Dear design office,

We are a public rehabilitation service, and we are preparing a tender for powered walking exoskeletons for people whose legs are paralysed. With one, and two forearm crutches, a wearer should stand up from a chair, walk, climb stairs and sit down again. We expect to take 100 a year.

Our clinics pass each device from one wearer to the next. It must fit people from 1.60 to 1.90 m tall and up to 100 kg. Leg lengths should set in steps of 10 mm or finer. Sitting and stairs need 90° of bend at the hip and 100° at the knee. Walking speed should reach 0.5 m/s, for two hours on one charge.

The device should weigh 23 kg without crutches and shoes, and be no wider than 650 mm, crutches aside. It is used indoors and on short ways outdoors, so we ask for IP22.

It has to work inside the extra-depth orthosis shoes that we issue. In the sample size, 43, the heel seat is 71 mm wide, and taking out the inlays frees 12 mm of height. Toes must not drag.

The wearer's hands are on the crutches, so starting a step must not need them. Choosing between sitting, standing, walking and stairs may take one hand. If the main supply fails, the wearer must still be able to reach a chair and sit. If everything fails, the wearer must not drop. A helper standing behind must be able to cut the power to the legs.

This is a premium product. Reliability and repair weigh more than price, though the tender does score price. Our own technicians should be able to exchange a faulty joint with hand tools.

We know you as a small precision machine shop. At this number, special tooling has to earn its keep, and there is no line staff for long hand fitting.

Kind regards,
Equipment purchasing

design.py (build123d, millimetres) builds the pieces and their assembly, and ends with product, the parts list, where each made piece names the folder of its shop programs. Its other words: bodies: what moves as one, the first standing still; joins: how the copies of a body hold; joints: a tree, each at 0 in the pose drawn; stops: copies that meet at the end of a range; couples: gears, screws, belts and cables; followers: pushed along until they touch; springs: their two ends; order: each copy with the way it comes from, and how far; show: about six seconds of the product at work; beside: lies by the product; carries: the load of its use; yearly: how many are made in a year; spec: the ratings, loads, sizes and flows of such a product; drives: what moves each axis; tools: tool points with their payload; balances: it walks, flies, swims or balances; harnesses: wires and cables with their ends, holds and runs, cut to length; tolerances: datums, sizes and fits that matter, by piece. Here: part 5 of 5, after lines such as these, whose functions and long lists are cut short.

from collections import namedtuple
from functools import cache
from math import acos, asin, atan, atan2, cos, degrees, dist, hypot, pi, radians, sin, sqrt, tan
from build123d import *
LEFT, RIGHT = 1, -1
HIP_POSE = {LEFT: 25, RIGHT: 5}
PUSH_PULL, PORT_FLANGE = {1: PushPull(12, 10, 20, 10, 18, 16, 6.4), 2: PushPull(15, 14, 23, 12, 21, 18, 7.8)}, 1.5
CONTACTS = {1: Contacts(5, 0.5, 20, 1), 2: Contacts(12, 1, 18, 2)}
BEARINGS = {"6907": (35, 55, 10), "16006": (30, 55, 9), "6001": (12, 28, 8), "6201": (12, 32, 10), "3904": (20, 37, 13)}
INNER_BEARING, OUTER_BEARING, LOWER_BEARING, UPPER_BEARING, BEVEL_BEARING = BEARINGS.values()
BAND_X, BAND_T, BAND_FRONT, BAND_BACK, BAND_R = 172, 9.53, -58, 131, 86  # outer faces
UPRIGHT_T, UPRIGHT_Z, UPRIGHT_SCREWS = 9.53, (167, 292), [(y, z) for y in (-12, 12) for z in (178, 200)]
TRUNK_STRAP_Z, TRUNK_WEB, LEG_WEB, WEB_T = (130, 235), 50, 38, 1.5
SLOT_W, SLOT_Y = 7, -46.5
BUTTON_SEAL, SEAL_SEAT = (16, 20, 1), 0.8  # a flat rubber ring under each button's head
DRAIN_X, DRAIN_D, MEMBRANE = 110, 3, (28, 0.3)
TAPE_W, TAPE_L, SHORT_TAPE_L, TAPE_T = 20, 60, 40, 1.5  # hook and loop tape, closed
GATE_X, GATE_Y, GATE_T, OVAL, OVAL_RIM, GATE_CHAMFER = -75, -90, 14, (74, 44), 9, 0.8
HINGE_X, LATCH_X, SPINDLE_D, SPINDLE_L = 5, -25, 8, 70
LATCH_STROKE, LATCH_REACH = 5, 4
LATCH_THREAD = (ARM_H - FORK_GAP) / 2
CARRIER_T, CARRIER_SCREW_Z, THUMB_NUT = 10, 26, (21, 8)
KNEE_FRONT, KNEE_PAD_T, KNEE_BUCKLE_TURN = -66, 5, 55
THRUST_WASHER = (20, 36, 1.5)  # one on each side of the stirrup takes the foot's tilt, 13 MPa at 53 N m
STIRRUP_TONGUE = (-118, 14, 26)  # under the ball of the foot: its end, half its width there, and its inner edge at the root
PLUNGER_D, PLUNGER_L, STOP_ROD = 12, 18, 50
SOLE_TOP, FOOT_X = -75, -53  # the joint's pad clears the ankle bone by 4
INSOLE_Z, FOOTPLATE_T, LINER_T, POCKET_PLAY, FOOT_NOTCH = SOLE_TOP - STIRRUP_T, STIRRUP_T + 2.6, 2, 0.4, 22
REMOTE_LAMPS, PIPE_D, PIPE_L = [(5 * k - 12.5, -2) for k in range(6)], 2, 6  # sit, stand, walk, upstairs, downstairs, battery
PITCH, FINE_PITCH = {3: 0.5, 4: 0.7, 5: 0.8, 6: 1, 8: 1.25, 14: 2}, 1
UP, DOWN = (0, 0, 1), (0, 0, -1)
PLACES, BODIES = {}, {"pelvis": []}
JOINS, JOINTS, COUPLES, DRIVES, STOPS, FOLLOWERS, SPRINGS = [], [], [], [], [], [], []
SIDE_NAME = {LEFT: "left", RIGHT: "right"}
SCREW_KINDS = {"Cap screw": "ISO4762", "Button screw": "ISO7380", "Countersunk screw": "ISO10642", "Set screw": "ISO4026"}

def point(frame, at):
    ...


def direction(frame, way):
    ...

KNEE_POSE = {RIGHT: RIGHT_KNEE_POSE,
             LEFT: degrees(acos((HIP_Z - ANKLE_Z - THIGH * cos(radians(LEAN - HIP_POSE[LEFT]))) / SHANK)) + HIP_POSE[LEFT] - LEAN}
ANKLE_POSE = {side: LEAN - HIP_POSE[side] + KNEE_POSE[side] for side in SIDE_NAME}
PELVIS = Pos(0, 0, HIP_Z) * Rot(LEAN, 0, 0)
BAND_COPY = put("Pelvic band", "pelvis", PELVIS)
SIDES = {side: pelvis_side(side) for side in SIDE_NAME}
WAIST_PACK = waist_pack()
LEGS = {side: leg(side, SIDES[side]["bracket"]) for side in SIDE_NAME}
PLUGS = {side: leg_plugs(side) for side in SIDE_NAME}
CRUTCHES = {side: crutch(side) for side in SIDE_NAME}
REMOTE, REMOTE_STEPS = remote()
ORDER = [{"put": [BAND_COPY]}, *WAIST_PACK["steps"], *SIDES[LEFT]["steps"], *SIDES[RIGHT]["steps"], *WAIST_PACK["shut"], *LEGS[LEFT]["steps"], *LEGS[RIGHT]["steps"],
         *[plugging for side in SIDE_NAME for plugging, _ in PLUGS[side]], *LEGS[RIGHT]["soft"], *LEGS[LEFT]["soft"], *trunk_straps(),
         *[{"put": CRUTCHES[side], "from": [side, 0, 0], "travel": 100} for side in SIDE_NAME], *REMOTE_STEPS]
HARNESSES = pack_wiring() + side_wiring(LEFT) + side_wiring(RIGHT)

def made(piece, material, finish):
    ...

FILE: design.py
def bought(name, material, finish, grams, **more):
    return {"bought": name, "material": material, "finish": finish, "grams": grams, **more}


def thread(male, d, pitch, z0, z1, at=(0, 0)):
    return {"male": male, "d": d, "pitch": pitch, "from": [*at, z0], "to": [*at, z1]}


def posture(seconds, left, right):
    return {"move": {f"{SIDE_NAME[side]} {joint}": round(angle - pose[side], 1) for side, angles in ((LEFT, left), (RIGHT, right))
                     for joint, pose, angle in zip(("hip", "knee", "ankle"), (HIP_POSE, KNEE_POSE, ANKLE_POSE), angles)}, "seconds": seconds}


FRAME_ALLOY, PLATE_ALLOY, SHEET_ALLOY = "aluminium 7075-T6", "aluminium 6061-T6", "aluminium 5052-H32"
GEAR_STEEL, TURNING_STEEL, STAINLESS = "case-hardening steel 16MnCr5", "free-cutting steel 11SMnPb30", "stainless steel 420"
HARD_PLATE = "wear steel 450 HB"  # sold hardened, yield 1200 MPa
BLACK_ANODISED, GREY_ANODISED = "#2a2b2e anodised aluminium", "#66686c anodised aluminium"
SATIN_BLACK, BUCKLE_BLACK = "#303134 plastic", "#404144 plastic"
BLACK_CLOTH, CUFF_CLOTH, BINDING_CLOTH = "#1f1f22 fabric", "#302d32 fabric", "#45454a fabric"
GEAR_MOTOR = "DC gear motor 24 V, 170 W, 8 A, with encoder and two-stage 42 mm servo planetary gearhead, 40 to 1, 94%, 188 rpm, good for 18 N m and 29 N m peak"
PLUG_SIZE = {size: f"size {size}, {PUSH_PULL[size].body} across, 6 contacts of {each.amps} A for {each.mm2} mm2" for size, each in CONTACTS.items()}
ELBOW_PLUG = {size: f"push-pull elbow plug {text}, outlet set in steps of 45 degrees, with cable collet and bend relief" for size, text in PLUG_SIZE.items()}
RING_GRAMS = {"6907": (48, 27), "16006": (55, 30), "6001": (15, 7), "6201": (26, 11), "3904": (33, 17)}
LATCH = f"sprung latch bolt M10 x 1 with mushroom knob, hardened bolt 6, stroke {LATCH_STROKE}, spring 6 to 14 N"
KEY_SWITCH = "low tactile switch 6 x 6 x 2.5, surface mount, 2.6 N"
STICK_ON = "both halves self-adhesive"
ORTHOSIS_SHOE = "extra-depth orthosis shoe size 43 with two straps, heel seat 71 wide, low soft quarters, its 12 mm of inlays taken out"
BUCKLE = {width: f"side-release harness buckle for {width} mm webbing, with toothed ladder-lock adjuster, {newtons} N" for width, newtons in ((LEG_WEB, 900), (TRUNK_WEB, 2000))}
CHARGING_SOCKET = "sealed DC panel socket 5.5 x 2.1, 36 V 5 A, M8 x 1, with tethered cap, IP67"
CRUTCH = "telescopic forearm crutch with reflector, 130 kg"

product = {
    "name": "Powered lower-limb walking exoskeleton",
    "yearly": 100,
    "pieces": {
        **made("Pelvic band", PLATE_ALLOY, BLACK_ANODISED),
        **made("Left hip bracket", FRAME_ALLOY, GREY_ANODISED),

        **made("Right hip bracket", FRAME_ALLOY, GREY_ANODISED),
        **made("Upright", PLATE_ALLOY, BLACK_ANODISED),
        **made("Hip chassis", FRAME_ALLOY, BLACK_ANODISED),
        **made("Left knee chassis", FRAME_ALLOY, BLACK_ANODISED),
        **made("Right knee chassis", FRAME_ALLOY, BLACK_ANODISED),
        **made("Gear case", FRAME_ALLOY, "aluminium"),
        **made("Motor bracket", FRAME_ALLOY, "aluminium"),
        **made("Grease shield", SHEET_ALLOY, "aluminium"),
        **made("Output shaft", "alloy steel 42CrMo4", "steel"),
        **made("Output wheel", GEAR_STEEL, "steel"),
        **made("Pinion shaft", GEAR_STEEL, "steel"),
        **made("Long spacer", TURNING_STEEL, "steel"),
        **made("Short spacer", TURNING_STEEL, "steel"),
        **made("Shaft cap", FRAME_ALLOY, "aluminium"),
        **made("Drive cover", "PC-ABS", SATIN_BLACK),
        **made("Servo board", "FR4", "green"),
        **made("Angle board", "FR4", "green"),
        **made("Left thigh slider", FRAME_ALLOY, BLACK_ANODISED),
        **made("Right thigh slider", FRAME_ALLOY, BLACK_ANODISED),
        **made("Shank slider", FRAME_ALLOY, BLACK_ANODISED),
        **made("Ankle body", FRAME_ALLOY, "aluminium"),
        **made("Left stirrup", HARD_PLATE, "steel"),
        **made("Right stirrup", HARD_PLATE, "steel"),
        **made("Ankle pad", "foam", BLACK_CLOTH),
        **made("Stirrup pad", "foam", BLACK_CLOTH),
        **made("Ankle bush", "phosphor bronze", "bronze"),
        **made("Ankle pivot", STAINLESS, "stainless steel"),
        **made("Ankle plunger", GEAR_STEEL, "ground steel"),
        **made("Ankle spring", "spring steel", "steel"),
        **made("Left footplate", "PA12", SATIN_BLACK),
        **made("Right footplate", "PA12", SATIN_BLACK),
        **made("Foot liner", "foam", BLACK_CLOTH),
        **made("Strap holder", PLATE_ALLOY, BLACK_ANODISED),
        **made("Lower holder", PLATE_ALLOY, BLACK_ANODISED),
        **made("Side pad", "foam", BLACK_CLOTH),
        **made("Left upper cuff", "fabric", CUFF_CLOTH),
        **made("Right upper cuff", "fabric", CUFF_CLOTH),
        **made("Lower cuff", "fabric", CUFF_CLOTH),
        **made("Lower flap", "fabric", CUFF_CLOTH),
        **made("Left top binding", "fabric", BINDING_CLOTH),
        **made("Left bottom binding", "fabric", BINDING_CLOTH),
        **made("Right top binding", "fabric", BINDING_CLOTH),
        **made("Right bottom binding", "fabric", BINDING_CLOTH),
        **made("Lower binding A", "fabric", BINDING_CLOTH),
        **made("Lower binding B", "fabric", BINDING_CLOTH),
        **made("Flap binding", "fabric", BINDING_CLOTH),
        **made("Thigh pad", "foam", BLACK_CLOTH),
        **made("Lower pad", "foam", BLACK_CLOTH),
        **made("Hip pad", "foam", BLACK_CLOTH),
        **made("Left upper belt", "fabric", BLACK_CLOTH),
        **made("Right upper belt", "fabric", BLACK_CLOTH),
        **made("Lower belt", "fabric", BLACK_CLOTH),
        **made("Lower anchor", "fabric", BLACK_CLOTH),
        **made("Knee belt", "fabric", BLACK_CLOTH),
        **made("Knee binding A", "fabric", BINDING_CLOTH),
        **made("Knee binding B", "fabric", BINDING_CLOTH),
        **made("Knee cushion", "foam", BLACK_CLOTH),
        **made("Knee rail", FRAME_ALLOY, GREY_ANODISED),
        **made("Knee arm", FRAME_ALLOY, BLACK_ANODISED),
        **made("Knee gate", FRAME_ALLOY, GREY_ANODISED),
        **made("Pad carrier", FRAME_ALLOY, BLACK_ANODISED),
        **made("Knee shell", SHEET_ALLOY, BLACK_ANODISED),
        **made("Knee pad", "fabric", BLACK_CLOTH),
        **made("Belly pad", "fabric", BLACK_CLOTH),
        **made("Left cuff panel", "fabric", CUFF_CLOTH),
        **made("Right cuff panel", "fabric", CUFF_CLOTH),
        **made("Flap panel", "fabric", CUFF_CLOTH),
        **made("Shell facing A", "fabric", CUFF_CLOTH),
        **made("Shell facing B", "fabric", CUFF_CLOTH),
        **made("Belly panel", "fabric", BLACK_CLOTH),
        **made("Belly hem", "fabric", BINDING_CLOTH),
        **made("Sleeve hem", "fabric", BINDING_CLOTH),
        **made("Back pad", "foam", BLACK_CLOTH),
        **made("Trunk strap", "fabric", BLACK_CLOTH),
        **made("Strap sleeve", "fabric", CUFF_CLOTH),
        **made("Strap keeper", "fabric", CUFF_CLOTH),
        **made("Band anchor", "fabric", BLACK_CLOTH),
        **made("Upright anchor", "fabric", BLACK_CLOTH),
        **made("Tilt box", "PA12", SATIN_BLACK),
        **made("Key box", "PA12", SATIN_BLACK),
        **made("Key cap", "PA12", "light grey plastic"),
        **made("Halt cap", "PA12", "red plastic"),
        **made("Tilt board", "FR4", "green"),
        **made("Key board", "FR4", "green"),
        **made("Pack tray", "PA12", SATIN_BLACK),
        **made("Pack lid", "PA12", SATIN_BLACK),
        **made("Pack gasket", "foam", "dark grey foam"),
        **made("Battery bar", PLATE_ALLOY, "aluminium"),
        **made("Battery cushion", "foam", "dark grey foam"),
        **made("Power board", "FR4", "green"),
        **made("Main board", "FR4", "green"),
        **made("Remote base", "PA12", SATIN_BLACK),
        **made("Remote cover", "PA12", SATIN_BLACK),
        **made("Remote board", "FR4", "green"),
        **made("Wrist strap", "fabric", BLACK_CLOTH),
        "Gear motor": bought(GEAR_MOTOR, "steel", "steel", 940),
        "Gear motor shaft": bought(GEAR_MOTOR, "steel", "steel", 35),
        "Motor key": bought("parallel key DIN6885 A 4 x 4 x 16, steel C45", "steel C45", "steel", 2),
        "Bevel pinion": bought("straight bevel gear, module 2, 15 teeth, case hardened, blind bore 12 with keyway in the hub, hub ground to 20 k5", "case-hardened steel 16MnCr5", "blackened steel", 60),
        "Bevel shim": bought("shim ring DIN 988, 20 x 28 x 0.5", "steel", "steel", 1),
        "Bevel wheel": bought("straight bevel gear, module 2, 30 teeth, case hardened, hexagon bore 14", "case-hardened steel 16MnCr5", "blackened steel", 147),
        **{f"Bearing {kind} {ring} ring": bought(f"sealed {'double-row angular contact ' * (size == BEVEL_BEARING)}ball bearing {kind}-2RS, {' x '.join(map(str, size))}", "bearing steel", "ground steel", grams)
           for kind, size in BEARINGS.items() for ring, grams in zip(("outer", "inner"), RING_GRAMS[kind])},
        "Stop pin": bought("hardened dowel pin ISO 8734, 8 x 16", "hardened steel", "ground steel", 6),
        "Case dowel": {"bought": "ISO2338 4x12"},
        "Flange dowel": {"bought": "ISO2338 6x12"},
        "Band dowel": {"bought": "ISO2338 6x16"},
        "Hinge pin": {"bought": "ISO2338 6x30"},
        "Stop rod": bought(f"hardened dowel pin ISO 8734, {PLUNGER_D} x {STOP_ROD}", "hardened steel", "ground steel", 44),
        "Sensor magnet": bought("encoder magnet 6 x 3, NdFeB, diametrically magnetised", "NdFeB", "chrome", 0.6),
        "Insert M3": {"bought": "INSERT M3x4"},
        "Insert M4": {"bought": "INSERT M4x8"},
        "Receptacle 1": bought(f"push-pull receptacle {PLUG_SIZE[1]}, with sealed two-hole flange and leads", "brass", "chrome", 9),
        "Elbow plug 1": bought(ELBOW_PLUG[1], "brass", "chrome", 22),
        "Plug boot 1": bought(ELBOW_PLUG[1], "TPU", "black rubber", 1),
        "Receptacle 2": bought(f"push-pull receptacle {PLUG_SIZE[2]}, with sealed two-hole flange and leads", "brass", "chrome", 15),
        "Elbow plug 2": bought(ELBOW_PLUG[2], "brass", "chrome", 38),
        "Plug boot 2": bought(ELBOW_PLUG[2], "TPU", "black rubber", 2),
        "Cable gland": bought("cable gland M12 x 1.5, cable 3.5 to 7 mm, nylon", "PA6", "black plastic", 4, threads=[thread(True, 12, 1.5, 0, -8)]),
        "Gland nut": bought("gland lock nut M12 x 1.5", "brass", "chrome", 2, threads=[thread(False, 12, 1.5, 0, 3)]),
        "Main switch": bought("panel push button 16 mm, latching, flush, 3 A, IP65", "stainless steel", "stainless steel", 16, threads=[thread(True, 16, 1, 0, -15)]),
        "Stop button": bought("emergency stop button, 16 mm, mushroom head 32, twist to release, two positive-break contacts, 3 A, IP65", "PA6", "red plastic", 24, threads=[thread(True, 16, 1, 0, -12)]),
        "Button seal": bought(f"flat sealing washer {' x '.join(map(str, BUTTON_SEAL))}, EPDM", "rubber EPDM", "black rubber", 0.1),
        "Button nut": bought("panel nut M16 x 1", "brass", "chrome", 3, threads=[thread(False, 16, 1, 0, 3)]),
        "Charging socket": bought(CHARGING_SOCKET, "brass", "chrome", 4, threads=[thread(True, 8, 1, 0, -8)]),
        "Charging cap": bought(CHARGING_SOCKET, "rubber", "black rubber", 0.7),
        "Sound membrane": bought(f"acoustic vent, water-repellent polyester mesh {MEMBRANE[0]} across with adhesive rim, IP54", "PET", "black plastic", 0.1),
        "Charging socket nut": bought("panel nut M8 x 1", "brass", "chrome", 1, threads=[thread(False, 8, 1, 0, 3)]),
        "Main battery": bought("lithium-ion battery pack 25.9 V 10.4 Ah, 7S4P of 10 A cells, 40 A, with protection board and thermistor", "lithium cells", "blue plastic", 1400),
        "Reserve battery": bought("lithium-polymer battery pack 25.9 V 2 Ah, 7S of 25 C cells, 40 A, with protection board and thermistor", "lithium cells", "grey plastic", 410),
        "Holder spacer long": bought("aluminium spacer 9 x 5.3 x 18", "aluminium", BLACK_ANODISED, 2),
        "Holder spacer short": bought("aluminium spacer 9 x 5.3 x 6", "aluminium", BLACK_ANODISED, 0.7),
        "Board spacer": bought("nylon spacer 6 x 3.2 x 3", "PA6", "white plastic", 0.1),
        "Washer M5": {"bought": "ISO7089 M5"},
        "Pivot washer": bought("large washer ISO 7093 M8, stainless", "stainless steel", "stainless steel", 6),
        "Thrust washer": bought(f"thrust washer ISO 6525, {' x '.join(map(str, THRUST_WASHER))}, steel-backed bronze and PTFE, 140 MPa", "bronze", "bronze", 8),
        "Spindle": {"bought": "ROD M8x70", "finish": "stainless steel"},  # class A2-70, yield 450 MPa, for 210 MPa under the knee
        "Thumb nut": bought("fluted thumb nut M8, 21 x 8", "aluminium", GREY_ANODISED, 6, threads=[thread(False, SPINDLE_D, 1.25, 0, THUMB_NUT[1])]),
        "Latch body": bought(LATCH, "stainless steel", "stainless steel", 9, threads=[thread(True, 10, FINE_PITCH, 0, -LATCH_THREAD)]),
        "Latch bolt": bought(LATCH, "hardened steel", "stainless steel", 21),
        "Buckle 38 socket": bought(BUCKLE[LEG_WEB], "POM", BUCKLE_BLACK, 7),
        "Buckle 38 plug": bought(BUCKLE[LEG_WEB], "POM", BUCKLE_BLACK, 9),
        "Pull ring 38": bought("D-ring 38 mm, acetal, black", "POM", BUCKLE_BLACK, 3),
        "Buckle 50 socket": bought(BUCKLE[TRUNK_WEB], "POM", BUCKLE_BLACK, 9),
        "Buckle 50 plug": bought(BUCKLE[TRUNK_WEB], "POM", BUCKLE_BLACK, 11),
        "Pull ring 50": bought("D-ring 50 mm, acetal, black", "POM", BUCKLE_BLACK, 3),
        **{piece: bought(f"hook and loop tape {TAPE_W} x {length}, {backing}", "fabric", BLACK_CLOTH, grams)
           for piece, length, backing, grams in (("Pad tape", TAPE_L, STICK_ON, 0.8), ("Shell tape", 78, "hook half self-adhesive, loop half sew-on", 1),
                                                 ("Short pad tape", SHORT_TAPE_L, STICK_ON, 0.5), ("Back tape", 550, STICK_ON, 7), ("Wrist tape", TAPE_W, "both halves sew-on", 0.3))},
        "Left shoe sole": bought(f"{ORTHOSIS_SHOE}, left", "rubber", "black rubber", 230),
        "Left shoe upper": bought(f"{ORTHOSIS_SHOE}, left", "leather", "#1c1c1e plastic", 170),
        "Right shoe sole": bought(f"{ORTHOSIS_SHOE}, right", "rubber", "black rubber", 230),
        "Right shoe upper": bought(f"{ORTHOSIS_SHOE}, right", "leather", "#1c1c1e plastic", 170),
        "Crutch foot": bought(CRUTCH, "rubber", "dark grey rubber", 40),
        "Crutch leg": bought(CRUTCH, "aluminium", "#3a3b3d paint", 125),
        "Crutch tube": bought(CRUTCH, "aluminium", "#3a3b3d paint", 155),
        "Crutch handle": bought(CRUTCH, "PP", SATIN_BLACK, 220),
        "Crutch cuff": bought(CRUTCH, "PP", SATIN_BLACK, 45),
        "Crutch reflector": bought(CRUTCH, "acrylic", "#d01828 plastic", 2),
        "Grommet": bought("slide-in rubber grommet for 4 mm cable", "rubber", "black rubber", 0.3),
        "Key switch": bought(KEY_SWITCH, "PA6", "black plastic", 0.1),
        "Key switch stem": bought(KEY_SWITCH, "PA6", "black plastic", 0.02),
        "Light pipe": bought(f"round light pipe {PIPE_D} x {PIPE_L}, clear", "PC", "white plastic", 0.02),
        **{piece: {"bought": f"{SCREW_KINDS[piece.split(' M')[0]]} {piece.split()[-1]}"} for piece in PLACES if piece.split(" M")[0] in SCREW_KINDS},
    },
    # ISO 6525 holds a thrust washer's thickness within 0.05
    "tolerances": {"Thrust washer": {"datums": [[THRUST_WASHER[1] / 2 - 1, 0, 0]], "features": [{"at": [THRUST_WASHER[1] / 2 - 1, 0, THRUST_WASHER[2]], "place": 0.05}]}},
    "bodies": BODIES,
    "joins": JOINS,
    "joints": sorted(JOINTS, key=lambda joint: ("hip", "knee", "ankle", "pinion", "motor", "plunger", "latch", "gate", "key").index(joint["name"].split()[-1])),
    "stops": STOPS,
    "couples": COUPLES,
    "followers": FOLLOWERS,
    "springs": SPRINGS,
    "drives": DRIVES,
    "tools": [{"on": f"{piece}-1", "at": point(PLACES[piece][0], (0, 0, FOOTPLATE_T)), "payload_kg": 6.4} for piece in ("Left footplate", "Right footplate")],
    "balances": True,  # it walks; the wearer keeps the balance with the crutches
    "beside": [*CRUTCHES[LEFT], *CRUTCHES[RIGHT], *REMOTE],  # the wearer carries these
    # Drive rail: 25.9 V, 30 A, from the main or the reserve battery (40 A each) by the transistor selector, the contactor and a transistor switch. The selector changes
    # over by itself in some 20 microseconds, in which the rail's 2.9 mF sag by 0.2 V. Each servo board holds its draw to 7.5 A: the rated point takes 7.4 A, and
    # rising from a chair (125 N m, 45 degrees a second) 7.2 A. Fuses and what lies behind them: 35 A for a battery's AWG12 silicone (38 A); 20 A for a leg's 15 A
    # on two pairs of AWG18 silicone, 1 mm2 cores and 12 A contacts; 10 A for the knee's 7.5 A on two pairs of AWG20 silicone, 0.5 mm2 cores and 5 A contacts.
    # Logic rail: 25.9 V, 1 A, from the chosen battery by the main switch and the board link. Main board and servo boards each make 3.3 V, 0.6 A.
    # Charging: 29.4 V, 2 A, from the socket to both batteries, of which the reserve takes up to 0.4 A. The main board reads both, and starts no walk on a low reserve.
    # Stopping: the wearer's halt key ends the step and holds the stance. The helper's mushroom button opens contactor and transistor switch, each by a contact of its own.
    # Each motor: the bridge of its servo board, by AWG16 leads and a 20 A plug. Without power, in reset, or above 34 V, two separate paths short it, and the wearer sinks slowly.
    # Each motor's encoder and each joint's angle sensor: that servo board, by the encoder and angle leads.
    # Tilt sensor and backup keys: the main board, by their cables. One CAN bus links it to the four servo boards; the remote is wireless.
    "harnesses": HARNESSES,
    "order": ORDER,
    "show": [
        posture(0.7, (7, 0, 0), (32, 62, 8)),
        posture(0.6, (-6, 0, 13), (28, 10, -11)),
        posture(0.8, (32, 62, 8), (7, 0, 0)),
        posture(0.6, (28, 10, -11), (-6, 0, 13)),
        posture(1.3, (7, 0, 0), (85, 100, 10)),
        posture(1.3, *[(HIP_POSE[side], KNEE_POSE[side], ANKLE_POSE[side]) for side in SIDE_NAME]),
    ],
    "carries": [{"on": ["Left footplate-1", "Right footplate-1"], "newtons": 1000}],
    "spec": {"grams": 23000 + 2 * 590 + 2 * 400, "volts": 25.9, "watts": 110, "run_hours": 2, "ip": 22,  # the device, two crutches, two shoes
             "loads": [  # rising from a chair at the drives' peak torque
                 {"on": "Knee shell-1", "newtons": 400, "way": direction(PLACES["Knee shell"][0], (0, -1, 0)), "at": point(PLACES["Knee shell"][0], (GATE_X, KNEE_FRONT, 0))},
                 {"on": "Upright-1", "newtons": 530, "way": direction(PELVIS, (0, -1, 0)), "at": point(PELVIS, (BAND_X + UPRIGHT_T / 2, SLOT_Y - SLOT_W / 2, TRUNK_STRAP_Z[1]))},
                 *[{"joint": f"right {joint}", "newton_metres": 125} for joint in ("hip", "knee")],
                 # and rolling over the ball of one foot
                 {"on": "Right stirrup-1", "newtons": 1000, "way": list(UP), "at": point(PLACES["Right stirrup"][0], (-FOOT_X, STIRRUP_TONGUE[0] + 6, INSOLE_Z))}]},
}
